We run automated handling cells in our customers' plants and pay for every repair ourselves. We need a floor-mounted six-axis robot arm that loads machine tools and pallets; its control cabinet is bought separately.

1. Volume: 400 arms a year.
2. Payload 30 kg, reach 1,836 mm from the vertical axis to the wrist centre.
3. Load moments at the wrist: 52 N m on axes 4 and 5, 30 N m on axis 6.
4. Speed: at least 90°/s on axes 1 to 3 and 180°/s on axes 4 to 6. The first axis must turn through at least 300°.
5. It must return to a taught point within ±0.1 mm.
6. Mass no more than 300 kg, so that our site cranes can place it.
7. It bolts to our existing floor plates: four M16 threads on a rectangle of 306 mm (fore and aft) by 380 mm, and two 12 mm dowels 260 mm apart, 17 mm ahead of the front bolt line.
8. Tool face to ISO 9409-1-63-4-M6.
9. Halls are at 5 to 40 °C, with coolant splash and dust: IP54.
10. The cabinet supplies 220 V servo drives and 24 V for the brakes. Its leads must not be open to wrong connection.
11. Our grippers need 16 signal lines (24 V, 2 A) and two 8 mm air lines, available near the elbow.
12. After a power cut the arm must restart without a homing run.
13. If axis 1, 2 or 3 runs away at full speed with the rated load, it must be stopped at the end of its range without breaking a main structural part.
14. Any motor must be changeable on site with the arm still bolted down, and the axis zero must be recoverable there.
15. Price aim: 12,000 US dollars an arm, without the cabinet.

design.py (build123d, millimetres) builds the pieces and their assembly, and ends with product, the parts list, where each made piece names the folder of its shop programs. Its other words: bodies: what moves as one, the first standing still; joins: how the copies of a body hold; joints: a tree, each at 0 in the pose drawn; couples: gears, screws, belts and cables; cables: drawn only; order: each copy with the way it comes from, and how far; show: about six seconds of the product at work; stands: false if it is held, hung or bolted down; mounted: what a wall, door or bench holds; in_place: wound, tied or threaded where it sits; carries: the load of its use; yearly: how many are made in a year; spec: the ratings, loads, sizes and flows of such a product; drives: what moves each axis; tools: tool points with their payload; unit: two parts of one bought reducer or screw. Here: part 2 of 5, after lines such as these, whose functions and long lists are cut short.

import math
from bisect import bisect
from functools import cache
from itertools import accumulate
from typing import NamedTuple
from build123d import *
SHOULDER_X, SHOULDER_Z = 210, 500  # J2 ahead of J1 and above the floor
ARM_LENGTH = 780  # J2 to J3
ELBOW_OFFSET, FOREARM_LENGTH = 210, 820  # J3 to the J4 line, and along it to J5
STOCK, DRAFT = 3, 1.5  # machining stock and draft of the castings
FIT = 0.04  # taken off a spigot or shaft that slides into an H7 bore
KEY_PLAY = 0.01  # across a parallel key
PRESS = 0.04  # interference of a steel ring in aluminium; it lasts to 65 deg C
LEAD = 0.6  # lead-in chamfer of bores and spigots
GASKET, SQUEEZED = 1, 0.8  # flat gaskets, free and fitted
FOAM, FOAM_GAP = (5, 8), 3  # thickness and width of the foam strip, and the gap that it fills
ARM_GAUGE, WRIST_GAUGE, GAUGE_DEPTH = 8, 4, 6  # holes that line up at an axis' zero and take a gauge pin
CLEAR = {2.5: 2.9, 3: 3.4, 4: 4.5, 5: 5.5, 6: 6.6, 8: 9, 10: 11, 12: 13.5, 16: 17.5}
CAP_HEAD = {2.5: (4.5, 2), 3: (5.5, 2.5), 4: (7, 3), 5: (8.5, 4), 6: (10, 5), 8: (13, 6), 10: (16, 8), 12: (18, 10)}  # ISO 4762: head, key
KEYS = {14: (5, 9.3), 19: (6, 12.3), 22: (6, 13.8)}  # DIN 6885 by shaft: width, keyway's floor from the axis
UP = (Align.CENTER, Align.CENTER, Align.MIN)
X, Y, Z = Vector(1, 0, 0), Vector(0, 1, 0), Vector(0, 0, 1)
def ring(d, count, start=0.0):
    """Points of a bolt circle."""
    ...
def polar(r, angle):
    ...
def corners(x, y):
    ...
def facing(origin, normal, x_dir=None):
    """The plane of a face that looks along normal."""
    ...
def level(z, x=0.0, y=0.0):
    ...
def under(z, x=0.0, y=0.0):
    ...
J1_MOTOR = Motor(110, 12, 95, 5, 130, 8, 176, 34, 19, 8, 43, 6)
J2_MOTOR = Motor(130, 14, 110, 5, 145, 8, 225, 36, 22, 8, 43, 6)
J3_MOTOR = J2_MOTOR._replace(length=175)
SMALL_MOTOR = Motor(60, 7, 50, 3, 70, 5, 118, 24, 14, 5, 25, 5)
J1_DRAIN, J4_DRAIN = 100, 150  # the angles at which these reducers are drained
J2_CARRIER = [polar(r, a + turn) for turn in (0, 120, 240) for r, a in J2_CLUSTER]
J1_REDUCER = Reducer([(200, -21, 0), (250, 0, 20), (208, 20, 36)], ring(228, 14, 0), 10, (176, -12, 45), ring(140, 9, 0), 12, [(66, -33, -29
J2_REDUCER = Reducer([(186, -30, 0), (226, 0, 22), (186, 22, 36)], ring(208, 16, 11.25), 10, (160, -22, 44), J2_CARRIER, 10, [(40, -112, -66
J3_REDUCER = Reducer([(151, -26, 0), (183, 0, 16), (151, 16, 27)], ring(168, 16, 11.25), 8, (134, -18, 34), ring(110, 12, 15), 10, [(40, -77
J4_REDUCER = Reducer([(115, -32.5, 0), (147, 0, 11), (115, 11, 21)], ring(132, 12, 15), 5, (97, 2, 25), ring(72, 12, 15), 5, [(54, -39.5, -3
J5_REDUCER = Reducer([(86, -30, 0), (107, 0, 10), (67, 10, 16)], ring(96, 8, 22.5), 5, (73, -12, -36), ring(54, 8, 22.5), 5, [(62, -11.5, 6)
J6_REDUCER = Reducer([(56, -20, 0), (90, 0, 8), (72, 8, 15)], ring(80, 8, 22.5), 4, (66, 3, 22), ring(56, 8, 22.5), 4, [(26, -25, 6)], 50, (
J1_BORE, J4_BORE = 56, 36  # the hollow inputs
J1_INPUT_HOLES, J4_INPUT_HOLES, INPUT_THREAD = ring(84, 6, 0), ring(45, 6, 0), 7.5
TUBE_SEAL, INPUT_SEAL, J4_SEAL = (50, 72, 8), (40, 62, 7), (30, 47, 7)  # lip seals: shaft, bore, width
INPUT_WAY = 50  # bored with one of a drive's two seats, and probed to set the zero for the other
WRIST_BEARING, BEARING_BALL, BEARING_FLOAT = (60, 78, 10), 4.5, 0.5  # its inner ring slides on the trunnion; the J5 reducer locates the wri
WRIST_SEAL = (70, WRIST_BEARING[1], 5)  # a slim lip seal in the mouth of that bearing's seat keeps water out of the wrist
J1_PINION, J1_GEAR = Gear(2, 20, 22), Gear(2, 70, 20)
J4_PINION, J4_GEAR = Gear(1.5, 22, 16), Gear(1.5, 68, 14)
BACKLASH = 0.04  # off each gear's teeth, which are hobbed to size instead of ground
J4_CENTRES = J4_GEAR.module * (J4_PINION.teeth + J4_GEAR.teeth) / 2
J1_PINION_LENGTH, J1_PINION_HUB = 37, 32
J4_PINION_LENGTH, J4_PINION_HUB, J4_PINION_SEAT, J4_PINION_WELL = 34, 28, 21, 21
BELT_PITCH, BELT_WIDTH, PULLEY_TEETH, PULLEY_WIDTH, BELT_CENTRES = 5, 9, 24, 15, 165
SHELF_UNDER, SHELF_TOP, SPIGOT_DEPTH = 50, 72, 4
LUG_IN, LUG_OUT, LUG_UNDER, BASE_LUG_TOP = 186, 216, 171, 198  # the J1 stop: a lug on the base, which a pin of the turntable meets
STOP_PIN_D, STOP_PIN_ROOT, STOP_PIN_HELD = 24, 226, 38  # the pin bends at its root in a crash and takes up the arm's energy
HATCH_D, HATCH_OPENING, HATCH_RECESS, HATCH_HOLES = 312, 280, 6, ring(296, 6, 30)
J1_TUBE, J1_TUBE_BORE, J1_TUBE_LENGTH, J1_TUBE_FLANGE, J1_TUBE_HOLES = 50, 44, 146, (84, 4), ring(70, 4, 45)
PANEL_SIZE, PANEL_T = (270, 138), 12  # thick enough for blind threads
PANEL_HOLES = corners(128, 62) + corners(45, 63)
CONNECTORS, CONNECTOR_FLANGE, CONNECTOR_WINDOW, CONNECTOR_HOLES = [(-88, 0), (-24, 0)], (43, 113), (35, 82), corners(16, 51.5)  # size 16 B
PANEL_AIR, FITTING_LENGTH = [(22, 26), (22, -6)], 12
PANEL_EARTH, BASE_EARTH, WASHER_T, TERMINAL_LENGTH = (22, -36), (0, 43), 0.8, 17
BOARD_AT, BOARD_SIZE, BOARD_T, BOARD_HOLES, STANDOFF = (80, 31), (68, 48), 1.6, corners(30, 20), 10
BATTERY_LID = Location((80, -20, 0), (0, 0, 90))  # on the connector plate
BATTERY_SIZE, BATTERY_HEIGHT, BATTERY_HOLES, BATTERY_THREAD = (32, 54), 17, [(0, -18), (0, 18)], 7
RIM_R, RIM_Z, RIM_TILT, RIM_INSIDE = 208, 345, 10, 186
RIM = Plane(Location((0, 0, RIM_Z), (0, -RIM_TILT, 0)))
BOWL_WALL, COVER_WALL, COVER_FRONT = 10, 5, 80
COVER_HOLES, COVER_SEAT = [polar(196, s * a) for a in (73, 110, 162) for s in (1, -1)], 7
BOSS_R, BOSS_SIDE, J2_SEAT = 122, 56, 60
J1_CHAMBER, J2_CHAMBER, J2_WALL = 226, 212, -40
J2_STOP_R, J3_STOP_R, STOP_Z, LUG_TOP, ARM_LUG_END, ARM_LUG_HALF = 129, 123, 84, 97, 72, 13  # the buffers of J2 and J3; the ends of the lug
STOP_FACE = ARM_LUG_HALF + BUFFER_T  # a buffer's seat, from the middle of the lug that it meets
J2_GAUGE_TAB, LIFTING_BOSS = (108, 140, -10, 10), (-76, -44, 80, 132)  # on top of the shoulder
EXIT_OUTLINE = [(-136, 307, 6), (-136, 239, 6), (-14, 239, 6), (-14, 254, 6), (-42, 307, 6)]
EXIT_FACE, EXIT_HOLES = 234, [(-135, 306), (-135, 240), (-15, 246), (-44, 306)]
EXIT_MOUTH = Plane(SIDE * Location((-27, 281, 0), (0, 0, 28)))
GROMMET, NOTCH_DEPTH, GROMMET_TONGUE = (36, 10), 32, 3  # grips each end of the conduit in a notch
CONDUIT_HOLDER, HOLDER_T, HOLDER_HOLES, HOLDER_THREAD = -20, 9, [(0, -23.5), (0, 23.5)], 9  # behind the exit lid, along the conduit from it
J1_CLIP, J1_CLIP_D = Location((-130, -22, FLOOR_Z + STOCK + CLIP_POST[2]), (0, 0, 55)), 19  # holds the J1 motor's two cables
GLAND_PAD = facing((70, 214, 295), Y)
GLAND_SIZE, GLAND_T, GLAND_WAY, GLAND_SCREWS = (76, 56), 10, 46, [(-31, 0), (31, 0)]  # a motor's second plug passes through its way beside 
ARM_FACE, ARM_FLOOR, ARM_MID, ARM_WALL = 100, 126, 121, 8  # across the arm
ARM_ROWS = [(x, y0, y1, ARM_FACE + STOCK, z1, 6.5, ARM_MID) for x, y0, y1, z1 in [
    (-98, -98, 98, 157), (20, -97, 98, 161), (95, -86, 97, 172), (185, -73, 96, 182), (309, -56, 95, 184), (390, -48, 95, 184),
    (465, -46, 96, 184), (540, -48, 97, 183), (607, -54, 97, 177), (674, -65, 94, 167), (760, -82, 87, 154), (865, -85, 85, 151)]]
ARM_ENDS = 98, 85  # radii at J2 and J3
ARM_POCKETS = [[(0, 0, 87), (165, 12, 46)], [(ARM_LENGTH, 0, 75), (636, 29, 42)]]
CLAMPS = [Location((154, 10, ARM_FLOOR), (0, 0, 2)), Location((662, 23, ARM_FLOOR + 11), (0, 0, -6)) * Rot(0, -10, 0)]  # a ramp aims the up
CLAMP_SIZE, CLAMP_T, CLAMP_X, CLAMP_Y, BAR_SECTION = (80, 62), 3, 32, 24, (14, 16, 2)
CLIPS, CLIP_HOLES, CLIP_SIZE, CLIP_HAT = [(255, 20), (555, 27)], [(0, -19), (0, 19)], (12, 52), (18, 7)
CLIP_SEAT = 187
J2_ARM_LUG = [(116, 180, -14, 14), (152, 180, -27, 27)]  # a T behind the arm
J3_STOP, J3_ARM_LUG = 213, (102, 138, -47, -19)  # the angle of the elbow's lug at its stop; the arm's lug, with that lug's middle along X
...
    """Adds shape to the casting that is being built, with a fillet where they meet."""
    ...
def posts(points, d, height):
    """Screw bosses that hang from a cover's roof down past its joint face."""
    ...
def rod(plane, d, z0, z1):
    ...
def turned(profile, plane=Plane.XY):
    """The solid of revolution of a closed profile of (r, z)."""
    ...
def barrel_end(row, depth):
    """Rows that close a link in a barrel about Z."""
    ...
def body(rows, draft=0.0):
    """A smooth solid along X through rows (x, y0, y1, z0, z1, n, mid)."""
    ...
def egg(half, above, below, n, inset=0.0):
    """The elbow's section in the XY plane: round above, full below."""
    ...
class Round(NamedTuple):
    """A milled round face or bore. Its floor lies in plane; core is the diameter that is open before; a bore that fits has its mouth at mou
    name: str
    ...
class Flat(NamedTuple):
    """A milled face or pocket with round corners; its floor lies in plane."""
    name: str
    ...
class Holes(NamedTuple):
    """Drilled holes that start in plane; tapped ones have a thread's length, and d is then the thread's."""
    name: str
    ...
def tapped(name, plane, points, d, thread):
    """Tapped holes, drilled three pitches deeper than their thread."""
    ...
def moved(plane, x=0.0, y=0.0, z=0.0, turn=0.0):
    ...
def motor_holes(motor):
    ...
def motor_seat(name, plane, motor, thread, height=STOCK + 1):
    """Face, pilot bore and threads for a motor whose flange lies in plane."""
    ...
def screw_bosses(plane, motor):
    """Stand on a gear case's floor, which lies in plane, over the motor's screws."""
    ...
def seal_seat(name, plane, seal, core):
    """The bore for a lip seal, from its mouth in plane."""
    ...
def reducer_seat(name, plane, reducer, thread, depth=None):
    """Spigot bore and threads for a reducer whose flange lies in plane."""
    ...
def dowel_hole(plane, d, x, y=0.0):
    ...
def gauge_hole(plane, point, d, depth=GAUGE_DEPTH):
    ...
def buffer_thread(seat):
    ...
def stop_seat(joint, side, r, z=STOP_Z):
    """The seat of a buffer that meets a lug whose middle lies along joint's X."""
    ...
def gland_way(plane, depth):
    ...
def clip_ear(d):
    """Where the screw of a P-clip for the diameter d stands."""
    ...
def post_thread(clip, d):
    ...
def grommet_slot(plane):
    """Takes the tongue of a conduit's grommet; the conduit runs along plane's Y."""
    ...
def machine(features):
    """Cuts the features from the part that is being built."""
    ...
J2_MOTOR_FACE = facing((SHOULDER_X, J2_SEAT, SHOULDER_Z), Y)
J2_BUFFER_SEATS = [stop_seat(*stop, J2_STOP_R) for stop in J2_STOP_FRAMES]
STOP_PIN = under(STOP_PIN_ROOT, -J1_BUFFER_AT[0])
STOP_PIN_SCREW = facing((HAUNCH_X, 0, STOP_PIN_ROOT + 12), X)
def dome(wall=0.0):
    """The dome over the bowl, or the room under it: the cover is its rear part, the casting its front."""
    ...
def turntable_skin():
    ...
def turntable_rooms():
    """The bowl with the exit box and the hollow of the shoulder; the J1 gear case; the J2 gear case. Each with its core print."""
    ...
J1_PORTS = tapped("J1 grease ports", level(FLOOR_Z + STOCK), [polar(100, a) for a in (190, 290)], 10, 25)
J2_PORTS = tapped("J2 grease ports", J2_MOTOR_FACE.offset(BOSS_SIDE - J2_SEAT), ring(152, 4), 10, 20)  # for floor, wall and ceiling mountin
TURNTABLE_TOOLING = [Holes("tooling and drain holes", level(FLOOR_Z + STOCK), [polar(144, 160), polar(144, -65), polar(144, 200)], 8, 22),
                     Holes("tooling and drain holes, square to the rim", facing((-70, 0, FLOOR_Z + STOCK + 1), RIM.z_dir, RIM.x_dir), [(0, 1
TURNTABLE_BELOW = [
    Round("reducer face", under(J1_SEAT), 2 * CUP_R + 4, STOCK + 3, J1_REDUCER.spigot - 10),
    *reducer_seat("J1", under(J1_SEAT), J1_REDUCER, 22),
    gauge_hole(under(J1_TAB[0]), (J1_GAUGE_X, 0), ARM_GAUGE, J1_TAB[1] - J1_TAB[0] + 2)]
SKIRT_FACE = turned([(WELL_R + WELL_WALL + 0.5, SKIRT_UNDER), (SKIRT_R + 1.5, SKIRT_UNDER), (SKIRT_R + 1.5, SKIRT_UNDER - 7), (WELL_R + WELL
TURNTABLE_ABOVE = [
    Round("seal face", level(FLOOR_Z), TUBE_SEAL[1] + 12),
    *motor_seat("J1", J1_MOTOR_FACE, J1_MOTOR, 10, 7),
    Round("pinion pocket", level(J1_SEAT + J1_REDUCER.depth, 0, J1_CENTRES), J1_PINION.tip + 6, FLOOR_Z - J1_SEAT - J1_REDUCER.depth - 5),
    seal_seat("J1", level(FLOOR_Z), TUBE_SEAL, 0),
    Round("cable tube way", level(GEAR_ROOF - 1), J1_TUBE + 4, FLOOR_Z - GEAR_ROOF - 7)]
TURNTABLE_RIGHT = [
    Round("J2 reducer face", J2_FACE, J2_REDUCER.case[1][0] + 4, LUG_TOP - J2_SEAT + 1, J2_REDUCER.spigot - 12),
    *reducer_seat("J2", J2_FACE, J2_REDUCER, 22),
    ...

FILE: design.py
TURNTABLE_LEFT = [
    *motor_seat("J2", J2_MOTOR_FACE, J2_MOTOR, 18),
    seal_seat("J2", J2_MOTOR_FACE.offset(-J2_MOTOR.pilot_height - 1), INPUT_SEAL, 0),
    Round("input gear way", J2_MOTOR_FACE.offset(-J2_SEAT - J2_WALL - 1), INPUT_WAY, 7, mouth=7),
    Flat("gland face", GLAND_PAD, (GLAND_SIZE[0] + 12, GLAND_SIZE[1] + 16)),
    *gland_way(GLAND_PAD, 52)]
TURNTABLE_RIM = [
    Flat("cover face", moved(RIM, (COVER_FRONT - RIM_R - 10) / 2), (COVER_FRONT + RIM_R + 10, 2 * RIM_R + 22), height=50),
    tapped("cover screws", RIM, COVER_HOLES, 5, 11)]
TURNTABLE_JIG = [*map(buffer_thread, J2_BUFFER_SEATS), tapped("lifting eye", level(SHOULDER_Z + LIFTING_BOSS[3], SHOULDER_X + sum(LIFTING_BOSS[:2]) / 2), [(0, 0)], 12, 24),
                 tapped("stop pin's screw", STOP_PIN_SCREW, [(0, 0)], 6, 12), Holes("stop pin's socket", STOP_PIN, [(0, 0)], STOP_PIN_D, STOP_PIN_HELD, reamed=True),
                 post_thread(J1_CLIP, J1_CLIP_D)]


def make_turntable():
    with BuildPart() as turntable:
        add(turntable_skin())
        add(turntable_rooms(), mode=Mode.SUBTRACT)
        add(SKIRT_FACE, mode=Mode.SUBTRACT)
        machine([J1_PORTS, J2_PORTS, *TURNTABLE_TOOLING, *TURNTABLE_BELOW, *TURNTABLE_ABOVE, *TURNTABLE_RIGHT, *TURNTABLE_LEFT, *TURNTABLE_RIM, *TURNTABLE_JIG])
    return turntable.part


@cache
def cover_skin():
    """The turntable's cover has its rim on z = 0."""
    with BuildPart() as skin:
        add(dome().moved(RIM.location.inverse()))
        add(boss(under(0), 2 * RIM_R, STOCK, 3))
        add(parted(Plane.XY, oblong(-300, COVER_FRONT - FOAM_GAP, -300, 300, 10), 70, 10, taper=1), mode=Mode.INTERSECT)
    return skin.part


@cache
def cover_room():
    with BuildPart() as room:
        add(dome(COVER_WALL).moved(RIM.location.inverse()))
        add(boss(level(-STOCK - 1), 2 * (RIM_R - 1.3 * COVER_WALL) + 1, STOCK + 1, math.degrees(math.atan(0.5 / (STOCK + 1)))))
        add(posts(COVER_HOLES, 20, 40), mode=Mode.SUBTRACT)
    return room.part


def lid_features(size, points, screw, seat, recess, height):
    """A cast cover's joint face on z = 0, its screw holes and their recesses."""
    return ([Flat("joint face", under(0), size), Holes("screw holes", under(0), points, CLEAR[screw], seat + 2)],
            [Round("screw recesses", level(seat), recess, height - seat + 1, CLEAR[screw], points=points)])


COVER_BELOW, COVER_ABOVE = lid_features((2 * RIM_R + 10, 2 * RIM_R + 10), COVER_HOLES, 5, COVER_SEAT, 12, 28)


def make_turntable_cover():
    with BuildPart() as cover:
        add(cover_skin())
        add(cover_room(), mode=Mode.SUBTRACT)
        machine(COVER_BELOW + COVER_ABOVE)
    return cover.part


# ================================================================ lower arm
J3_STOP_FRAME, J3_UP_FRAME = (moved(Plane.XY, ARM_LENGTH, turn=angle) for angle in (J3_STOP, J3_UP_STOP))
J3_BUFFER_SEATS = [stop_seat(J3_STOP_FRAME, -1, J3_STOP_R), stop_seat(J3_UP_FRAME, 1, *J3_UP_BUFFER)]


@cache
def arm_skin():
    rows = barrel_end(ARM_ROWS[0], ARM_ENDS[0]) + ARM_ROWS[1:-1] + barrel_end(ARM_ROWS[-1], -ARM_ENDS[1])[::-1]
    with BuildPart() as skin:
        add(body(rows, DRAFT))
        for x, reducer in ((0, J2_REDUCER), (ARM_LENGTH, J3_REDUCER)):
            add(boss(under(ARM_MID - 2, x), reducer.output[0] + 20, ARM_MID - 2 - ARM_FACE + STOCK, 3))
        for frame, lug in [(Plane.XY, part) for part in J2_ARM_LUG] + [(J3_STOP_FRAME, J3_ARM_LUG)]:
            add(drafted(frame.offset(ARM_MID - 2), oblong(*lug, 6), ARM_LUG_END - ARM_MID + 2, 2))
        add(drafted(J3_UP_FRAME.offset(ARM_MID - 2), oblong(*J3_UP_ARM_LUG, 6), J3_UP_LUG_END - ARM_MID + 2, 2))
        add([drafted(level(CLIP_SEAT - 8, *p), centred(CLIP_SIZE[0] + 5, CLIP_SIZE[1] + 5, 5), 8 + STOCK, taper=4) for p in CLIPS])
    return skin.part


@cache
def arm_room():
    """The hollow of the arm, open into both pockets, which rise into the core prints."""
    rows = [(x, y0 + ARM_WALL, y1 - ARM_WALL, z0 + ARM_WALL, z1 - ARM_WALL, 5, ARM_FLOOR + 14) for x, y0, y1, z0, z1, n, mid in ARM_ROWS[2:-2]]
    with BuildPart() as room:
        add(body(rows))
        with Locations((0, 0, ARM_FLOOR + STOCK + 1), (ARM_LENGTH + 32, 0, ARM_FLOOR + STOCK + 1)):
            Box(412, 300, 60, align=(Align.CENTER, Align.CENTER, Align.MAX), mode=Mode.SUBTRACT)
        for pocket in ARM_POCKETS:
            add(parted(level(ARM_FLOOR + 22), pocket, 50, 22 - STOCK, 4, 2))
        add(drafted(Plane(CLAMPS[1]), centred(CLAMP_SIZE[0] + 2, CLAMP_SIZE[1] + 2, 8), -28, taper=0), mode=Mode.SUBTRACT)  # the upper clamp's ramp
    return room.part


ARM_TOOLING = Holes("tooling and drain holes", level(ARM_FLOOR + STOCK), ARM_DRAINS, 7, 36)
ARM_INSIDE = [
    *[f for name, x, reducer in (("J2", 0, J2_REDUCER), ("J3", ARM_LENGTH, J3_REDUCER)) for f in (
        Round(f"{name} face", under(ARM_FACE, x), reducer.output[0] + 20, core=0),
        Round(f"{name} carrier seat", under(ARM_FACE + SPIGOT_DEPTH, x), reducer.output[0], SPIGOT_DEPTH, 0, SPIGOT_DEPTH))],
    Flat("buffer face", Plane(moved(J3_STOP_FRAME, sum(J3_ARM_LUG[:2]) / 2, 7 - STOP_FACE, LUG_TOP + 2).location * Rot(180, 0, 0)), (54, 14), 6, LUG_TOP - ARM_LUG_END + 3),
    Flat("upper buffer face", Plane(moved(J3_UP_FRAME, J3_UP_BUFFER[0], STOP_FACE - 7, ARM_FACE + STOCK + 0.5).location * Rot(180, 0, 0)), (46, 14), 6, ARM_FACE + STOCK - J3_UP_LUG_END + 1.5)]
J3_OUTLET = tapped("J3 grease outlet", level(ARM_FLOOR, ARM_LENGTH), [J3_REDUCER.port[1]], 10, 26)  # under the hub lid
ARM_OUTSIDE = [
    Round("J2 screw seat", level(ARM_FLOOR), 154),
    Round("hub lid seat", level(ARM_FLOOR, ARM_LENGTH), HUB_LID_D + 2),
    Round("J3 screw seats", level(ARM_FLOOR - J3_SCREW_SUNK, ARM_LENGTH), CAP_HEAD[10][0] + 1.5, J3_SCREW_SUNK + 0.5, points=J3_REDUCER.threads),
    Flat("clamp seat", Plane(CLAMPS[0]), (CLAMP_SIZE[0] + 3, CLAMP_SIZE[1] + 3), 6, STOCK + 2),
    *[Flat("clip seat", level(CLIP_SEAT, *p), (CLIP_SIZE[0] + 14, CLIP_SIZE[1] + 14), 8) for p in CLIPS]]
ARM_JIG = [
    Holes("J2 carrier screws", level(ARM_FLOOR), J2_CARRIER, CLEAR[10], 24),
    Holes("J3 carrier screws", level(ARM_FLOOR - J3_SCREW_SUNK, ARM_LENGTH), J3_REDUCER.threads, CLEAR[10], 14),
    *[dowel_hole(under(ARM_FACE + SPIGOT_DEPTH, x), *reducer.dowel) for x, reducer in ((0, J2_REDUCER), (ARM_LENGTH, J3_REDUCER))],
    tapped("grease port", level(ARM_FLOOR), [J2_REDUCER.port[1]], 10, 26), J3_OUTLET,
    tapped("hub cap screw", level(ARM_FLOOR, ARM_LENGTH), [(0, 0)], 5, 12),
    *[tapped("clamp screws", Plane(at), corners(CLAMP_X, CLAMP_Y), 6, 13) for at in CLAMPS],
    *[tapped("clip screws", level(CLIP_SEAT, *p), CLIP_HOLES, 5, 16) for p in CLIPS],
    gauge_hole(under(ARM_LUG_END), (J2_STOP_R, 0), ARM_GAUGE), gauge_hole(under(ARM_LUG_END, ARM_LENGTH), polar(J3_GAUGE[0], -J3_GAUGE[1]), ARM_GAUGE),
    *map(buffer_thread, J3_BUFFER_SEATS)]


def make_lower_arm():
    with BuildPart() as arm:
        add(arm_skin())
        add(arm_room(), mode=Mode.SUBTRACT)
        machine([ARM_TOOLING, *ARM_INSIDE, *ARM_OUTSIDE, *ARM_JIG])
    return arm.part


# ================================================================ elbow
ALONG_J4 = facing((0, ELBOW_OFFSET, 0), X)
J3_FACE, J3_MOTOR_FACE = level(J3_SEAT), under(J3_MOTOR_Z)
J4_FACE = ALONG_J4.offset(J4_SEAT)
J4_MOTOR_FACE = facing((J4_MOTOR_X, ELBOW_OFFSET - J4_CENTRES, 0), -X)
TOP_FACE, ELBOW_GLAND = facing((0, TOP_PAD_Y, 0), Y), moved(USER_PAD, USER_GLAND)
J3_LUG_FRAME, J3_GAUGE_FRAME = moved(Plane.XY, turn=J3_LUG), moved(Plane.XY, turn=J3_GAUGE[1] + 90)  # at J3's zero the forearm is square to the arm
J3_UP_LUG_FRAME = moved(Plane.XY, turn=J3_UP_LUG)
J4_PORTS = tapped("J4 grease ports", under(J4_PORT_Z, J4_PORT_X, ELBOW_OFFSET), [(0, J4_PORT_Y), (0, -J4_PORT_Y)], 10, 27)


def elbow_loft(rows, inset=0.0):
    return Solid.make_loft([egg(*size, inset).moved(facing((x, ELBOW_OFFSET, 0), Vector(*polar(1, 180 - tilt)), Z).location) for x, tilt, *size in rows])


def hub_drain(r):
    """Looks out along the J4 grease outlet, in the hub's coordinates."""
    return facing((*polar(r, J4_DRAIN), HUB_DRAIN_Z), Vector(*polar(1, J4_DRAIN)), Z)


def zero_tab(x, y):
    length, r, half = ZERO_TAB
    return parted(Plane.XY, oblong(x, x + length, y - r, y - BARREL_R + 12, 3), half, half, 2)

@cache
def elbow_skin():
    with BuildPart() as skin:
        add(elbow_loft(ELBOW_ROWS))
        blend(skin, drafted(Plane.XY, WEB_OUTLINE, J3_SEAT - 3, 16).fuse(drafted(Plane.XY, WEB_OUTLINE, J3_MOTOR_Z + 3, 8, 3)), 12)
        add(boss(level(40), J3_REDUCER.case[1][0] + 10, J3_SEAT + STOCK - 40, 3))
        add(drafted(under(-5), centred(J3_MOTOR.flange + 2, J3_MOTOR.flange + 2, 12), STOCK - J3_MOTOR_Z - 5, taper=3))
        blend(skin, boss(level(NECK_FOOT, *tuple(CAP.position)[:2]), 2 * CAP_R + 7, CAP.position.Z + STOCK - NECK_FOOT), 5)
        blend(skin, drafted(J3_LUG_FRAME.offset(40), oblong(*J3_LUG_OUTLINE, 7), LUG_TOP - 40, 3, 2), 3)
        blend(skin, drafted(J3_UP_LUG_FRAME.offset(55), oblong(*J3_UP_LUG_OUTLINE, 6), LUG_TOP - 55, 3, 2), 3)
        add(parted(J3_GAUGE_FRAME, oblong(*J3_GAUGE_TAB, 8), ARM_LUG_END - STOCK, 6, 2, 1))
        add([boss(moved(J4_PORTS.plane, *p, -30), PORT_BOSS + 3, 30, 3) for p in J4_PORTS.points])
        for x in sorted({x for x, z in TOP_PADS}):
            add(parted(Plane.XY, oblong(x - TOP_PAD_D / 2, x + TOP_PAD_D / 2, 262, TOP_PAD_Y + STOCK + 1, 5), 38, 38, 3))
        blend(skin, drafted(USER_PAD.offset(-22), oblong(*USER_PAD_SIZE, 12), 22 + STOCK, taper=4, inset=-2), 4)
        add(zero_tab(SEAM_X - 2 - ZERO_TAB[0], ELBOW_OFFSET))
    return skin.part


@cache
def elbow_rooms():
    """The motor room with its prints at the rear and the cap; the J3 gear case and the J4 gear case, each with its print."""
    with BuildPart() as room:
        add(elbow_loft([(REAR_X + 16, *ELBOW_ROWS[0][1:]), *ELBOW_ROWS[1:4], J4_CASE_ROWS[1]], ELBOW_WALL))
        add(drafted(level(-2), WEB_HOLLOW, J3_SEAT - 12, taper=0))
        add(rod(Plane.XY, J3_CHAMBER + 2 * ELBOW_WALL, -12, 100), mode=Mode.SUBTRACT)
        add(drafted(USER_PAD.offset(-USER_PAD_T), oblong(*USER_PAD_SIZE, 12), 20, taper=0), mode=Mode.SUBTRACT)
        add(drafted(Plane.XY.offset(-42), oblong(38, J4_WALL[1], 280, 310, 4), 84, taper=0), mode=Mode.SUBTRACT)  # metal under the accessory pads
        add(Solid.extrude(Face(egg(*REAR_SECTION, REAR_RIM)).moved(REAR.offset(-24).location), REAR.z_dir * 55))
        add(rod(Plane(CAP), NECK_INSIDE - 2, NECK_FOOT + 8 - CAP.position.Z, -NECK_RING - 8))
        split(bisect_by=ALONG_J4.offset(J4_WALL[0]), keep=Keep.BOTTOM)
        add(drafted(Plane(CAP).offset(BARREL_R + 2 - CAP.position.Z), [(0.1, 0, NECK_INSIDE / 2), (-0.1, 0, NECK_INSIDE / 2)], CAP.position.Z - BARREL_R - 2 - NECK_RING, 5, 0))
        add(boss(Plane(CAP).offset(-NECK_RING - 4), CAP_OPENING + 1, 50).cut(drafted(Plane(CAP).offset(-30), oblong(-60, 60, -80, CAP_LEDGE, 4), 70, taper=0)))
        add(drafted(J4_MOTOR_FACE.offset(STOCK), oblong(-35, 35, -60, 35, 10), -12 - STOCK, taper=0), mode=Mode.SUBTRACT)  # the J4 motor's pad
        add(rod(ALONG_J4, J4_SEAL[1] + 12, J4_WALL[0] - 6, J4_WALL[1]), mode=Mode.SUBTRACT)  # the seal's boss
        add(drafted(JUNCTION, centred(JUNCTION_SIZE[0] + 2, JUNCTION_SIZE[1] + 2, 4), -12, taper=0), mode=Mode.SUBTRACT)
    with BuildPart() as j4_case:
        add(elbow_loft(J4_CASE_ROWS, ELBOW_WALL))
        add(rod(ALONG_J4, J4_SEAL[1] + 8, J4_WALL[0], J4_WALL[1] + STOCK), mode=Mode.SUBTRACT)
        add(turned([(0, J4_BULKHEAD - 5), (J4_REDUCER.spigot / 2 - STOCK, J4_BULKHEAD - 5), (J4_REDUCER.spigot / 2 - STOCK, J4_SEAT + STOCK),
                    (MOUTH_D / 2 - STOCK, J4_SEAT + STOCK), (MOUTH_D / 2 - STOCK, SEAM_X + 30), (0, SEAM_X + 35)], ALONG_J4))
    j3_case = turned([(0, J3_WALL), (J3_CHAMBER / 2 - 4, J3_WALL), (J3_CHAMBER / 2, J3_WALL + 4), (J3_CHAMBER / 2, J3_SEAT - 29), (J3_CHAMBER / 2 - 4, J3_SEAT - 25),
                      (J3_REDUCER.spigot / 2 - STOCK, J3_SEAT - 25), (J3_REDUCER.spigot / 2 - STOCK - 1.5, J3_SEAT + 30), (0, J3_SEAT + 30)])
    return room.part, j3_case.cut(*[rod(level(0, *p), 21, 0, J3_SEAT) for p in J3_POSTS], *screw_bosses(level(J3_WALL), J3_MOTOR)), j4_case.part


ELBOW_TOOLING = Holes("tooling holes", level(J3_SEAT + STOCK), J3_POSTS, 7, J3_SEAT - J3_MOTOR_Z + STOCK)
J4_TOOLING = tapped("J4 tooling holes", ALONG_J4.offset(J4_WALL[1]), [polar(42, a) for a in (180, 270)], 8, 11)  # bolt the housing on a spigot while the J4 motor's pilot is bored; then plugged
J3_PORTS = tapped("J3 grease ports", under(J3_MOTOR_Z + 3), ring(156, 2), 10, 21)
ELBOW_RIGHT = [
    Round("J3 reducer face", J3_FACE, J3_REDUCER.case[1][0] + 12, 12, J3_REDUCER.spigot - 12),
    *reducer_seat("J3", J3_FACE, J3_REDUCER, 16),
    Round("input gear way", level(J3_MOTOR_Z - STOCK - 1), INPUT_WAY, J3_WALL - J3_MOTOR_Z + STOCK + 1, mouth=J3_WALL - J3_MOTOR_Z + STOCK + 1),
    Flat("stop face", moved(J3_LUG_FRAME, J3_STOP_R + 3, -ARM_LUG_HALF - 7, ARM_LUG_END - 1), (48, 14), 6, LUG_TOP - ARM_LUG_END + 2),
    gauge_hole(J3_GAUGE_FRAME.offset(ARM_LUG_END - STOCK), (J3_GAUGE[0], 0), ARM_GAUGE, ARM_LUG_END + 6),
    Round("cap face", Plane(CAP), 2 * CAP_R + 6, core=-2 * CAP_LEDGE - 6),
    grommet_slot(CAP_GROMMET),
    tapped("cap screws", Plane(CAP), CAP_HOLES, 5, 11.5),
    tapped("holder screws", Plane(CAP * CAP_HOLDER), CAP_HOLDER_HOLES, 4, 11.5)]
ELBOW_LEFT = [
    *motor_seat("J3", J3_MOTOR_FACE, J3_MOTOR, 18, 12),
    seal_seat("J3", J3_MOTOR_FACE.offset(-J3_MOTOR.pilot_height - 1), INPUT_SEAL, 0),
    Flat("user panel face", moved(USER_PAD, -11), (182, 70)),
    *gland_way(ELBOW_GLAND, 20),
    tapped("socket and air threads", USER_PAD, USER_HOLES, 16, 20)]
ELBOW_FRONT = [
    Round("mouth face", ALONG_J4.offset(SEAM_X - 1), 2 * BARREL_R + 8, core=MOUTH_D - 10),
    Round("mouth", J4_FACE, MOUTH_D, SEAM_X - J4_SEAT, J4_REDUCER.spigot - 8),
    *reducer_seat("J4", J4_FACE, J4_REDUCER, 11, J4_SEAT - J4_BULKHEAD + 1),
    gauge_hole(ALONG_J4.offset(SEAM_X - 2), (0, J4_GAUGE_R), WRIST_GAUGE),
    Round("seal face", ALONG_J4.offset(J4_WALL[1]), J4_SEAL[1] + 12),
    seal_seat("J4", ALONG_J4.offset(J4_WALL[1]), J4_SEAL, 0),
    Round("cable tube way", ALONG_J4.offset(J4_WALL[0] - 7), J4_TUBE + 4, 7, mouth=7)]  # bored with the reducer's seat, and probed to set the zero for the motor's pilot
J4_PILOT_DEPTH, (J4_MOTOR_PAD, _, J4_MOTOR_THREADS) = J4_WALL[1] - J4_MOTOR_X + 1, motor_seat("J4", J4_MOTOR_FACE, SMALL_MOTOR, 10.5)
ELBOW_INSIDE = [
    J4_MOTOR_PAD,
    Round("J4 motor pilot", J4_MOTOR_FACE.offset(-J4_PILOT_DEPTH), SMALL_MOTOR.pilot, J4_PILOT_DEPTH, 0, J4_PILOT_DEPTH)]
ELBOW_REAR = [Flat("rear cover face", moved(REAR, 0, -24), (176, 244), height=6), tapped("rear cover screws", REAR, REAR_HOLES, 5, 11)]
ELBOW_TOP = [Flat("accessory pads", moved(TOP_FACE, 87), (110, 92), height=6), tapped("accessory threads", TOP_FACE, TOP_PADS, 8, 14)]
ELBOW_JIG = [J4_MOTOR_THREADS, tapped("junction screws", JUNCTION, JUNCTION_HOLES, 4, 10.5), post_thread(BUNDLE_CLIP, BUNDLE_D),
             Holes("way to the J4 grease outlet", Plane(ALONG_J4.offset(HUB_X).location * hub_drain(BARREL_R + 2).location), [(0, 0)], 9, 14)]


def make_elbow_housing():
    with BuildPart() as housing:
        add(elbow_skin())
        add(elbow_rooms(), mode=Mode.SUBTRACT)
        machine([ELBOW_TOOLING, J4_TOOLING, J3_PORTS, J4_PORTS, *ELBOW_RIGHT, *ELBOW_LEFT, *ELBOW_FRONT, *ELBOW_INSIDE, *ELBOW_REAR, *ELBOW_TOP, *ELBOW_JIG])
    return housing.part


def rear_dome(steps):
    return Solid.make_loft([egg(*REAR_SECTION, inset).moved(Pos(0, 0, depth)) for depth, inset in steps])


def rear_cover_room():
    with BuildPart() as room:
        add(rear_dome(REAR_ROOM))
        add(posts(REAR_HOLES, 19, 40), mode=Mode.SUBTRACT)
    return room.part


REAR_BELOW, REAR_ABOVE = lid_features((170, 290), [(x, -y) for x, y in REAR_HOLES], 5, REAR_SEAT, 11, 24)
REAR_ABOVE = [REAR_ABOVE[0]._replace(points=REAR_HOLES)]


def make_rear_cover():
    with BuildPart() as cover:
        add(rear_dome(REAR_DOME))
        add(rear_cover_room(), mode=Mode.SUBTRACT)
        machine(REAR_BELOW + REAR_ABOVE)
    return cover.part


CAP_OUTLINE = [(0, 0, CAP_R), (-10, -52, 16), (10, -52, 16)]


def cap_skin():
    return drafted(level(-STOCK), CAP_OUTLINE, CAP_HEIGHT + STOCK, 7, 7)


def cap_room():
    with BuildPart() as room:
        add(drafted(level(-STOCK - 1), CAP_OUTLINE, CAP_HEIGHT + STOCK + 1 - CAP_WALL, 3, 7, CAP_WALL + 1))
        add(posts(CAP_HOLES, 18, CAP_HEIGHT), mode=Mode.SUBTRACT)
    return room.part


CAP_BELOW, CAP_ABOVE = lid_features((2 * CAP_R + 8, 2 * CAP_R + 12), CAP_HOLES, 5, CAP_SEAT, 11, CAP_HEIGHT)
CAP_BELOW.insert(1, Flat("conduit notch", under(NOTCH_DEPTH - GASKET, 0, -CAP_R + 4), (GROMMET[0], 38), 6, NOTCH_DEPTH))


def make_cable_cap():
    with BuildPart() as cap:
        add(cap_skin())
        add(cap_room(), mode=Mode.SUBTRACT)
        machine(CAP_BELOW + CAP_ABOVE)
    return cap.part


# ================================================================ forearm
ROOT = facing((ROOT_X, 0, 0), -X)
RIGHT_CHEEK, LEFT_CHEEK = level(FORK_FACE), under(-LEFT_FACE)
J5_SEAT = LEFT_CHEEK.offset(-J5_REDUCER.flange)
J5_MOTOR_FACE = moved(LEFT_CHEEK, -BELT_CENTRES)


@cache
def forearm_skin():
    with BuildPart() as skin:
        add(body(TUBE_ROWS))
        add(turned([(0, STOCK + 4), (BARREL_R, STOCK), (BARREL_R, -9), (BARREL_R - 3, -14), (70, -20), (0, -20)], ROOT))
        blend(skin, parted(Plane.XY, FORK_OUTLINE, FORK_FACE + STOCK, LEFT_FACE + STOCK, taper=1), 6)
        add(drafted(LEFT_CHEEK.offset(STOCK + 1), oblong(*CHEEK_POCKET, 10), FORK_GAP + 10 - LEFT_FACE - STOCK - 1, 5, 4), mode=Mode.SUBTRACT)
        add(zero_tab(ROOT_X + 1, 0))
        x, y, z = LID.origin
        add(parted(Plane.XY, oblong(x - LID_SIZE[0] / 2 - 2, x + LID_SIZE[0] / 2 + 2, 40, y + STOCK + 1, 4), LID_SIZE[1] / 2 + z + 4, LID_SIZE[1] / 2 - z + 2, 2))
    return skin.part


@cache
def forearm_rooms():
    """The tube and the J5 motor's room with their prints; the gap of the fork with its prints."""
    with BuildPart() as room:
        add(turned([(0, 36), (HUB_SPIGOT / 2 - STOCK, 32), (HUB_SPIGOT / 2 - STOCK, -70), (TUBE_INSIDE, -100),
                    (TUBE_INSIDE, -310), (TUBE_INSIDE - 2, -365), (0, -365)], ROOT))
        add(drafted(level(9 - LEFT_FACE), oblong(-228, FORK_ROOT - 9, -46, 46, 22), FORK_FACE + LEFT_FACE - 18, taper=0))
        add([rod(level(0, x, y), 14, -LEFT_FACE, FORK_FACE) for x, y in SIDE_HOLES[:2]], mode=Mode.SUBTRACT)
        add(drafted(Plane(J5_CLIP), oblong(-7, clip_ear(PAIR_D)[0][0] + 6, -20, 6, 4), -LEFT_FACE, taper=0), mode=Mode.SUBTRACT)  # the J5 clip's ledge
        add(drafted(moved(J5_MOTOR_FACE, BELT_TAKE_IN / 2 - 0.5, 0, -15), centred(SMALL_MOTOR.flange + BELT_TAKE_IN + 7, SMALL_MOTOR.flange + 6, 8), 40))
        add(drafted(level(FORK_FACE - 15), oblong(*CABLE_WINDOW, 12), 40))
    gap = parted(facing((0, 0, 0), Y), oblong(FORK_ROOT, 100, -FORK_GAP, FORK_GAP, 8), 85, 85, taper=0.01)
    return room.part, gap.fuse(boss(under(5 - FORK_GAP), CHEEK_BORE - 2 * STOCK, LEFT_FACE - FORK_GAP + 30))


def cheek(plane, seat, holes, screw, core=0, recess=()):
    """The cover's face lies in plane, and the flange of the reducer or the trunnion in seat."""
    depth = abs(seat.origin.Z) - FORK_GAP + 1
    return [Flat("cover face", moved(plane, -86), (316, 140)), *recess,
            Round("cheek bore", seat.offset(-depth), CHEEK_BORE, depth, core, depth),
            tapped("cover screws", plane, SIDE_HOLES, 4, 10),
            tapped("flange screws", seat, holes, screw, 2.5 * screw)]


def root_pockets(way):
    """The scallops in the flare that seat the heads of the root screws, three on each side."""
    x, (z, y) = ROOT_X + ROOT_T + 30, ROOT_HOLES[1]
    return [Flat("screw scallop", facing((x, 0, way * (ROOT_HOLES[0][0] - 7)), Z * way), (60, 24), 5, 28),
            *[Flat("screw scallop", facing((x, s * (y + 7.5), way * (z - 7)), Z * way), (60, 38), 5, 44) for s in (1, -1)]]


FOREARM_RIGHT = [*cheek(RIGHT_CHEEK, RIGHT_CHEEK, TRUNNION_HOLES, 4), tapped("clip screw", Plane(J6_CLIP), clip_ear(PAIR_D), 4, 9),
                 gauge_hole(RIGHT_CHEEK, J5_GAUGE, WRIST_GAUGE, FORK_FACE - FORK_GAP + 2), *root_pockets(1)]
J5_RECESS_CUT = Round("reducer's recess", J5_SEAT, J5_REDUCER.case[1][0] + 1, J5_REDUCER.flange + 0.5, CHEEK_BORE - 12)
FOREARM_LEFT = [*cheek(LEFT_CHEEK, J5_SEAT, J5_REDUCER.holes, J5_REDUCER.screw, CHEEK_BORE - 12, [J5_RECESS_CUT]), tapped("motor plate screws", J5_MOTOR_FACE, MOTOR_PLATE_SLOTS, 4, 11), *root_pockets(-1)]
FOREARM_TOP = [Flat("lid face", LID, (LID_SIZE[0] + 12, LID_SIZE[1] + 12), height=6), Flat("lid window", LID.offset(-16), LID_WINDOW, 10, 16), tapped("lid screws", LID, LID_HOLES, 4, 8.5)]
FOREARM_ROOT = [
    Round("root face", ROOT, 2 * BARREL_R + 4, STOCK + 4, HUB_SPIGOT - 10),
    Round("hub seat", ROOT.offset(-HUB_SPIGOT_HEIGHT - 1), HUB_SPIGOT, HUB_SPIGOT_HEIGHT + 1, HUB_SPIGOT - 10, HUB_SPIGOT_HEIGHT + 1),
    Holes("root screws", ROOT, ROOT_HOLES, CLEAR[8], ROOT_T + 2),
    dowel_hole(ROOT, ROOT_DOWEL[0], 0, -ROOT_DOWEL[1]),
    gauge_hole(ROOT.offset(-1), (0, -J4_GAUGE_R), WRIST_GAUGE, ZERO_TAB[0] + 2)]
FOREARM_JIG = [tapped("clip screw", Plane(J5_CLIP), clip_ear(PAIR_D), 4, 9)]


def make_forearm():
    with BuildPart() as forearm:
        add(forearm_skin())
        add(forearm_rooms(), mode=Mode.SUBTRACT)
        machine([*FOREARM_RIGHT, *FOREARM_LEFT, *FOREARM_TOP, *FOREARM_ROOT, *FOREARM_JIG])
    return forearm.part


def side_cover_skin():
    return drafted(level(-STOCK), FORK_OUTLINE, SIDE_HEIGHT + STOCK, 9, 2, SIDE_INSET)


def side_cover_room():
    with BuildPart() as room:
        add(drafted(level(-STOCK - 1), FORK_OUTLINE, SIDE_HEIGHT + STOCK + 1 - SIDE_WALL, 5, 2, SIDE_INSET + SIDE_WALL))
        add(posts(SIDE_HOLES, SIDE_BOSS, SIDE_HEIGHT), mode=Mode.SUBTRACT)
    return room.part


SIDE_BELOW, SIDE_ABOVE = lid_features((316, 140), SIDE_HOLES, 4, SIDE_SEAT, 10, SIDE_HEIGHT)
SIDE_BELOW[0] = SIDE_BELOW[0]._replace(plane=under(0, -86))


def make_side_cover():
    with BuildPart() as cover:
        add(side_cover_skin())
        add(side_cover_room(), mode=Mode.SUBTRACT)
        machine(SIDE_BELOW + SIDE_ABOVE)
    return cover.part


# ================================================================ wrist body
NOSE, J6_MOTOR_FACE = facing((NOSE_X, 0, 0), X), facing((J6_MOTOR_X, 0, 0), X)
FRONT = J6_MOTOR_FACE.offset(NOSE_SEAT)
J5_RECESS = J5_REDUCER.face - J5_SEAT.origin.Z  # the reducer's output face, from the middle of the wrist


@cache
def wrist_skin():
    half = TUNNEL / 2 + WRIST_WALL
    with BuildPart() as skin:
        add([boss(plane, 2 * WRIST_R + 2, WRIST_SIDE + STOCK) for plane in (level(0), under(0))])
        add(turned([(0, STOCK + 4), (NOSE_R + 3, STOCK), (NOSE_R + 5, -10), (NOSE_R + 5, -33), (0, -33)], FRONT))
        add(parted(Plane.XY, oblong(TAIL_X, 0, -half - 1, half + 1, 8), half, half, 6))
    return skin.part


def wrist_room():
    """The J6 motor's tunnel, with its prints at the front and through the bearing's seat."""
    with BuildPart() as room:
        add(drafted(J6_MOTOR_FACE.offset(TAIL_X + WRIST_WALL - J6_MOTOR_X), centred(TUNNEL, TUNNEL, 8), J6_MOTOR_X - TAIL_X + 30, taper=0))
        add(boss(level(TUNNEL / 2 - 10), TUNNEL - 4, 50))
    return room.part


WRIST_RIGHT = [
    Flat("right side", level(WRIST_SIDE), (124, 124), height=7),
    Round("screw seat and driver's way", level(J5_SCREW_SEAT), 70, WRIST_SIDE - J5_SCREW_SEAT),
    Round("bearing seat", level(WRIST_SIDE - BEARING_SEAT), WRIST_BEARING[1] - PRESS, BEARING_SEAT, 70, BEARING_SEAT),
    gauge_hole(level(WRIST_SIDE), J5_GAUGE, WRIST_GAUGE)]
WRIST_LEFT = [
    Flat("left side", under(-WRIST_SIDE), (124, 124), height=7),
    Round("J5 output seat", under(-J5_RECESS), J5_REDUCER.output[0], WRIST_SIDE - J5_RECESS, 0, WRIST_SIDE - J5_RECESS),
    Holes("J5 output screws", under(-J5_RECESS), J5_REDUCER.threads, CLEAR[5], 9),
    dowel_hole(under(-J5_RECESS), *J5_REDUCER.dowel)]
WRIST_FRONT = [
    Flat("front face", FRONT, (110, 110), height=8),
    Round("nose seat", J6_MOTOR_FACE, NOSE_SPIGOT, NOSE_SEAT, TUNNEL - 4, NOSE_SEAT),
    tapped("J6 reducer screws", J6_MOTOR_FACE, J6_REDUCER.holes, 4, 8)]


def make_wrist_body():
    with BuildPart() as wrist:
        add(wrist_skin())
        add(wrist_room(), mode=Mode.SUBTRACT)
        machine([*WRIST_RIGHT, *WRIST_LEFT, *WRIST_FRONT])
    return wrist.part


# ================================================================ turned pieces and gears
class Turning(NamedTuple):
    """The outside and the bore of a turned piece, each as steps (diameter, from z, to z) in rising z; a bore of 0 is solid."""
    outside: list
    bore: list

    def side(self, steps, way):
        """The half profile of one side as (r, z), with a lead-in on each corner that stands out."""
        points = []
        for k, (d, z0, z1) in enumerate(steps):
            for z, other, along in ((z0, k - 1, 1), (z1, k + 1, -1)):
                proud = d >= 10 and (not 0 <= other < len(steps) or way * (d - steps[other][0]) > 2 * LEAD)
                points += [(d / 2 - way * LEAD, z), (d / 2, z + along * LEAD)][::along] if proud else [(d / 2, z)]
        return points

    def solid(self):
        return turned(self.side(self.outside, 1) + self.side(self.bore, -1)[::-1])


def teeth(gear):
    """The outline of an involute spur gear of 20 degrees, with a tooth on X."""
    m, n, angle = gear.module, gear.teeth, math.radians(20)
    pitch = m * n / 2
    base, root, tip = pitch * math.cos(angle), pitch - 1.25 * m, pitch + m
    involute = lambda a: math.tan(a) - a
    half = lambda r: math.degrees((math.pi * m / 2 - BACKLASH) / (2 * pitch) + involute(angle) - involute(math.acos(min(base / r, 1))))
    radii = [root + (tip - root) * k / 4 for k in range(5)]
    edges = []
    for k in range(n):
        at = 360 * k / n
        rising, falling = ([Vector(*polar(r, at + s * half(r))) for r in radii[::-s]] for s in (-1, 1))
        edges += [Edge.make_spline(rising), Edge.make_three_point_arc(rising[-1], polar(tip, at), falling[0]), Edge.make_spline(falling),
                  Edge.make_three_point_arc(falling[-1], polar(root, at + 180 / n), polar(root, at + 360 / n - half(root)))]
    return Face(Wire(edges))


def hob(gear, z):
    """Cuts the teeth in the blank that is being built, from z up."""
    gaps = Face(Wire.make_circle(gear.tip / 2 + 2), [teeth(gear).outer_wire()])
    add(Solid.extrude(gaps.moved(Pos(0, 0, z - 0.5)), Z * (gear.width + 1)), mode=Mode.SUBTRACT, clean=False)


def keyway(shaft, z0, z1):
    width, floor = KEYS[shaft]
    return Solid.make_box(floor, width, z1 - z0, Plane((0, -width / 2, z0)))


def parallel_key(shaft, z0, z1):
    width, floor = KEYS[shaft]
    return Solid.make_box(floor - 4 * FIT, width - KEY_PLAY, z1 - z0, Plane((0, (KEY_PLAY - width) / 2, z0)))


def counterbored(plane, points, screw, seat, depth):
    """Clearance holes for cap screws whose heads lie seat below plane."""
    return [Holes("screw holes", plane, points, CLEAR[screw], depth + 1), Round("counterbores", plane.offset(-seat), CAP_HEAD[screw][0] + 1.5, seat + 0.5, CLEAR[screw], points=points)]


# The pinions stand on the collars of their motors' shafts, at z = 0.
J1_PINION_BLANK = Turning([(J1_PINION_HUB, 0, J1_PINION_LENGTH - J1_PINION.width), (J1_PINION.tip + 0.2, J1_PINION_LENGTH - J1_PINION.width, J1_PINION_LENGTH)],
                          [(J1_MOTOR.shaft, 0, J1_PINION_LENGTH)])
J4_PINION_BLANK = Turning([(J4_PINION_HUB, 0, J4_PINION_LENGTH - J4_PINION.width), (J4_PINION.tip + 0.2, J4_PINION_LENGTH - J4_PINION.width, J4_PINION_LENGTH)],
                          [(SMALL_MOTOR.shaft, 0, J4_PINION_SEAT), (J4_PINION_WELL, J4_PINION_SEAT, J4_PINION_LENGTH)])
J1_GEAR_BLANK = Turning([(J1_GEAR.tip + 0.2, 0, J1_GEAR.width)], [(J1_REDUCER.input[0][0], 0, J1_GEAR.width)])
J4_GEAR_BLANK = Turning([(J4_GEAR.tip + 0.2, 0, J4_GEAR.width)], [(J4_REDUCER.input[0][0], 0, HUB_RECESS), (J4_BORE, HUB_RECESS, J4_GEAR.width)])
J1_GEAR_HOLES = counterbored(level(J1_GEAR.width), J1_INPUT_HOLES, 6, 7, J1_GEAR.width)
J4_GEAR_HOLES = [Holes("screw holes", level(J4_GEAR.width), J4_INPUT_HOLES, CLEAR[4], J4_GEAR.width)]


def make_j1_pinion():
    with BuildPart() as pinion:
        add(J1_PINION_BLANK.solid())
        add(keyway(J1_MOTOR.shaft, 0, J1_PINION_LENGTH), mode=Mode.SUBTRACT)
        hob(J1_PINION, J1_PINION_LENGTH - J1_PINION.width)
    return pinion.part


def make_j4_pinion():
    with BuildPart() as pinion:
        add(J4_PINION_BLANK.solid())
        add(keyway(SMALL_MOTOR.shaft, 0, J4_PINION_SEAT), mode=Mode.SUBTRACT)
        hob(J4_PINION, J4_PINION_LENGTH - J4_PINION.width)
    return pinion.part


def make_j1_gear():
    with BuildPart() as gear:
        add(J1_GEAR_BLANK.solid())
        machine(J1_GEAR_HOLES)
        hob(J1_GEAR, 0)
    return gear.part


def make_j4_gear():
    with BuildPart() as gear:
        add(J4_GEAR_BLANK.solid())
        machine(J4_GEAR_HOLES)
        hob(J4_GEAR, 0)
    return gear.part


def cable_tube(d, bore, length, flange):
    """A tube that stands on z = 0 with its flange below."""
    return Turning([(flange[0], -flange[1], 0), (d - FIT, 0, length)], [(bore, -flange[1], length)])

J1_TUBE_BLANK = cable_tube(J1_TUBE, J1_TUBE_BORE, J1_TUBE_LENGTH, J1_TUBE_FLANGE)
J4_TUBE_BLANK = cable_tube(J4_TUBE, J4_TUBE_BORE, J4_TUBE_LENGTH, J4_TUBE_FLANGE)
J1_TUBE_DRILLING = [Holes("screw holes", under(-J1_TUBE_FLANGE[1]), J1_TUBE_HOLES, CLEAR[5], J1_TUBE_FLANGE[1] + 1)]
J4_TUBE_DRILLING = [Holes("screw holes", under(-J4_TUBE_FLANGE[1]), [(x, -y) for x, y in J4_TUBE_HOLES], CLEAR[3], J4_TUBE_FLANGE[1] + 1)]
HUB_T = SEAM_X - HUB_X
HUB_TOP = HUB_T + HUB_SPIGOT_HEIGHT
HUB_BLANK = Turning([(HUB_D, 0, HUB_T), (HUB_SPIGOT - FIT, HUB_T, HUB_TOP)], [(J4_REDUCER.output[0], 0, HUB_RECESS), (J4_TUBE, HUB_RECESS, HUB_TOP)])
HUB_DRILLING = [*counterbored(level(HUB_TOP), J4_REDUCER.threads, 5, HUB_TOP - HUB_SEAT, HUB_TOP),
                tapped("forearm screws", level(HUB_T), ROOT_HOLES, 8, HUB_T + 3), tapped("cable tube screws", level(HUB_TOP), [(x, -y) for x, y in J4_TUBE_HOLES], 3, 8),
                dowel_hole(level(HUB_T), ROOT_DOWEL[0], 0, ROOT_DOWEL[1])]
J4_OUTLET = Holes("J4 grease outlet", hub_drain(HUB_D / 2), [(0, 0)], 6, 32, 10)
HUB_JIG = [dowel_hole(under(HUB_RECESS), *J4_REDUCER.dowel), J4_OUTLET, Holes("way from the J4 output", under(HUB_RECESS), [polar(math.hypot(*J4_REDUCER.port[1]), -J4_DRAIN)], J4_REDUCER.port[0], 8)]
TRUNNION_SHOULDER, TRUNNION_LENGTH = FORK_FACE - WRIST_SIDE + WRIST_SEAL[2] - BEARING_FLOAT, FORK_FACE - WRIST_SIDE + BEARING_SEAT
TRUNNION_BLANK = Turning([(TRUNNION_FLANGE[0], -TRUNNION_FLANGE[1], 0), (CHEEK_BORE - FIT, 0, FORK_FACE - FORK_GAP), (WRIST_SEAL[0] - FIT, FORK_FACE - FORK_GAP, TRUNNION_SHOULDER),
                          (WRIST_BEARING[0] - FIT, TRUNNION_SHOULDER, TRUNNION_LENGTH)], [(TRUNNION_BORE, -TRUNNION_FLANGE[1], TRUNNION_LENGTH)])
TRUNNION_DRILLING = [Holes("screw holes", under(-TRUNNION_FLANGE[1]), TRUNNION_HOLES, CLEAR[4], TRUNNION_FLANGE[1] + 1),
                     Holes("way for the gauge pin, which a sealed screw closes", under(-TRUNNION_FLANGE[1]), [J5_GAUGE], 5, TRUNNION_FLANGE[1] + 3, TRUNNION_FLANGE[1] + 2)]
FLANGE_BLANK = Turning([(FLANGE_D, 0, FLANGE_T - TOOL_SPIGOT[1]), (TOOL_SPIGOT[0] - FIT / 2, FLANGE_T - TOOL_SPIGOT[1], FLANGE_T)],
                       [(J6_REDUCER.output[0], 0, FLANGE_SEAT), (20, FLANGE_SEAT, FLANGE_T - TOOL_RECESS[1]), (TOOL_RECESS[0], FLANGE_T - TOOL_RECESS[1], FLANGE_T)])
FLANGE_DRILLING = [*counterbored(level(FLANGE_T), J6_REDUCER.threads, 4, 6, FLANGE_T - FLANGE_SEAT), tapped("tool screws", level(FLANGE_T), TOOL_HOLES, 6, 9),
                   Holes("dowel hole", level(FLANGE_T), [TOOL_DOWEL], 6, 8, reamed=True)]
FLANGE_JIG = [dowel_hole(under(FLANGE_SEAT), *J6_REDUCER.dowel), gauge_hole(facing((0, FLANGE_D / 2, J6_GAUGE_FLANGE), Y), (0, 0), WRIST_GAUGE)]
NOSE_LENGTH = NOSE_X - J6_MOTOR_X
NOSE_BLANK = Turning([(NOSE_SPIGOT - FIT, 0, NOSE_SEAT), (2 * NOSE_R, NOSE_SEAT, NOSE_LENGTH)],
                     [(SMALL_MOTOR.pilot, 0, NOSE_LENGTH - J6_REDUCER.depth - 1), (J6_REDUCER.spigot, NOSE_LENGTH - J6_REDUCER.depth - 1, NOSE_LENGTH)])
NOSE_DRILLING = [Holes("reducer screws", under(0), J6_REDUCER.holes, CLEAR[4], NOSE_LENGTH + 1), tapped("motor screws", under(0), motor_holes(SMALL_MOTOR), 5, 11)]
NOSE_JIG = [gauge_hole(facing((0, NOSE_R, J6_GAUGE_NOSE), Y), (0, 0), WRIST_GAUGE)]  # a gauge with two pins lines it up with the flange's
STOP_PIN_LENGTH = STOP_PIN_ROOT + STOP_PIN_HELD - 0.5 - LUG_UNDER
STOP_PIN_BLANK = Turning([(STOP_PIN_D - FIT, 0, STOP_PIN_LENGTH)], [(0, 0, STOP_PIN_LENGTH)])
HUB_CAP_BLANK = Turning([(HUB_CAP_D, 0, HUB_CAP_HEIGHT)], [(HUB_CAP_D - 2 * HUB_CAP_WALL, 0, HUB_CAP_HEIGHT - HUB_CAP_WALL), (CLEAR[5], HUB_CAP_HEIGHT - HUB_CAP_WALL, HUB_CAP_HEIGHT)])


def turned_piece(blank, drilling=()):
    with BuildPart() as piece:
        add(blank.solid())
        machine(drilling)
    return piece.part


def make_j1_cable_tube():
    return turned_piece(J1_TUBE_BLANK, J1_TUBE_DRILLING)


def make_j4_cable_tube():
    return turned_piece(J4_TUBE_BLANK, J4_TUBE_DRILLING)


def make_j4_hub():
    return turned_piece(HUB_BLANK, HUB_DRILLING + HUB_JIG)


def make_trunnion():
    return turned_piece(TRUNNION_BLANK, TRUNNION_DRILLING)


def make_wrist_nose():
    """Carries the J6 motor behind and the J6 reducer in front."""
    return turned_piece(NOSE_BLANK, NOSE_DRILLING + NOSE_JIG)


def make_tool_flange():
    return turned_piece(FLANGE_BLANK, FLANGE_DRILLING + FLANGE_JIG)


def make_stop_pin():
    """Soft steel: it yields at 780 N m, and stops J1 from full speed with the rated load by bending 30 degrees. It is then replaced."""
    return turned_piece(STOP_PIN_BLANK)


def make_hub_cap():
    return turned_piece(HUB_CAP_BLANK)


# ================================================================ sheet pieces
def flat_piece(circles, thickness, holes=(), windows=(), inset=0.0):
    """A blank on z = 0 with round holes (d, points) and windows (circles)."""
    with BuildPart() as piece:
        extrude(outline(circles, inset), thickness)
        for d, points in holes:
            with Locations(*points):
                Hole(d / 2)
        for window in windows:
            extrude(outline(window), thickness, mode=Mode.SUBTRACT)
    return piece.part


def shifted(circles, x, y):
    return [(a + x, b + y, r) for a, b, r in circles]


BOARD_POINTS = [(BOARD_AT[0] + x, BOARD_AT[1] + y) for x, y in BOARD_HOLES]
BATTERY_LID_POINTS = [tuple((BATTERY_LID * Pos(*p)).position)[:2] for p in LID_HOLES]
HOLDER_POINTS = [tuple(EXIT_MOUTH.from_local_coords((CONDUIT_HOLDER + x, y)))[::2] for x, y in HOLDER_HOLES]
CONNECTOR_POINTS = [(a + x, b + y) for a, b in CONNECTORS for x, y in CONNECTOR_HOLES]
PANEL_DRILLING = [  # only the holes that a gasket or a fitting's seal closes go through
    Holes("panel screws", level(PANEL_T), PANEL_HOLES, CLEAR[5], PANEL_T + 1),
    tapped("air fittings", level(PANEL_T), PANEL_AIR, 16, PANEL_T + 3),
    tapped("connector and lid screws", level(PANEL_T), CONNECTOR_POINTS + BATTERY_LID_POINTS, 4, 6.5),
    tapped("board standoffs", under(0), [(x, -y) for x, y in BOARD_POINTS], 3, 7),
    tapped("earth screw", under(0), [(PANEL_EARTH[0], -PANEL_EARTH[1])], 4, 7.5)]
HATCH_T, EXIT_LID_T = 2, 2
MOTOR_PLATE_THREADS = [tapped("motor screws", level(MOTOR_PLATE_T), motor_holes(SMALL_MOTOR), 5, MOTOR_PLATE_T + 2)]


def panel_blank():
    battery_window = shifted(centred(*LID_WINDOW[::-1], 10), BATTERY_LID.position.X, BATTERY_LID.position.Y)
    return flat_piece(centred(*PANEL_SIZE, 5), PANEL_T, windows=[battery_window, *(shifted(centred(*CONNECTOR_WINDOW, 2), *p) for p in CONNECTORS)])


def make_connector_plate():
    with BuildPart() as plate:
        add(panel_blank())
        machine(PANEL_DRILLING)
    return plate.part


def make_hatch():
    """Closes the base from below."""
    with BuildPart() as hatch:
        Cylinder(HATCH_D / 2 - 1, HATCH_T, align=UP)
        with Locations(*HATCH_HOLES):
            Hole(CLEAR[5] / 2)
    return hatch.part


def make_exit_lid():
    return flat_piece(EXIT_OUTLINE, EXIT_LID_T, [(CLEAR[5], EXIT_HOLES), (CLEAR[4], HOLDER_POINTS)])


def make_top_lid():
    return flat_piece(centred(*LID_SIZE, 5), LID_T, [(CLEAR[4], LID_HOLES)])


def make_battery_lid():
    """Carries the battery pack, which comes out with it."""
    return flat_piece(centred(*LID_SIZE, 5), LID_T, [(CLEAR[4], LID_HOLES), (CLEAR[3], BATTERY_HOLES)])


def make_hub_lid():
    """Lies over the J3 carrier's screws, under the hub cap."""
    with BuildPart() as lid:
        Cylinder(HUB_LID_D / 2, HUB_LID_T, align=UP)
        Hole(CLEAR[5] / 2)
    return lid.part


def make_clamp_plate():
    return flat_piece(centred(*CLAMP_SIZE, 8), CLAMP_T, [(CLEAR[6], corners(CLAMP_X, CLAMP_Y))])


def motor_plate_blank():
    with BuildPart() as plate:
        add(flat_piece(oblong(*MOTOR_PLATE, 5), MOTOR_PLATE_T, [(SMALL_MOTOR.pilot + 0.4, [(0, 0)])]))
        with BuildSketch() as slots:
            with Locations(*[(x + (BELT_TAKE_UP - BELT_TAKE_IN) / 2, y) for x, y in MOTOR_PLATE_SLOTS]):
                SlotCenterToCenter(BELT_TAKE_IN + BELT_TAKE_UP, CLEAR[4] + 0.5)
        extrude(slots.sketch, MOTOR_PLATE_T, mode=Mode.SUBTRACT)
    return plate.part


def make_motor_plate():
    """Carries the J5 motor, and slides in its slots to tension the belt."""
    with BuildPart() as plate:
        add(motor_plate_blank())
        machine(MOTOR_PLATE_THREADS)
    return plate.part
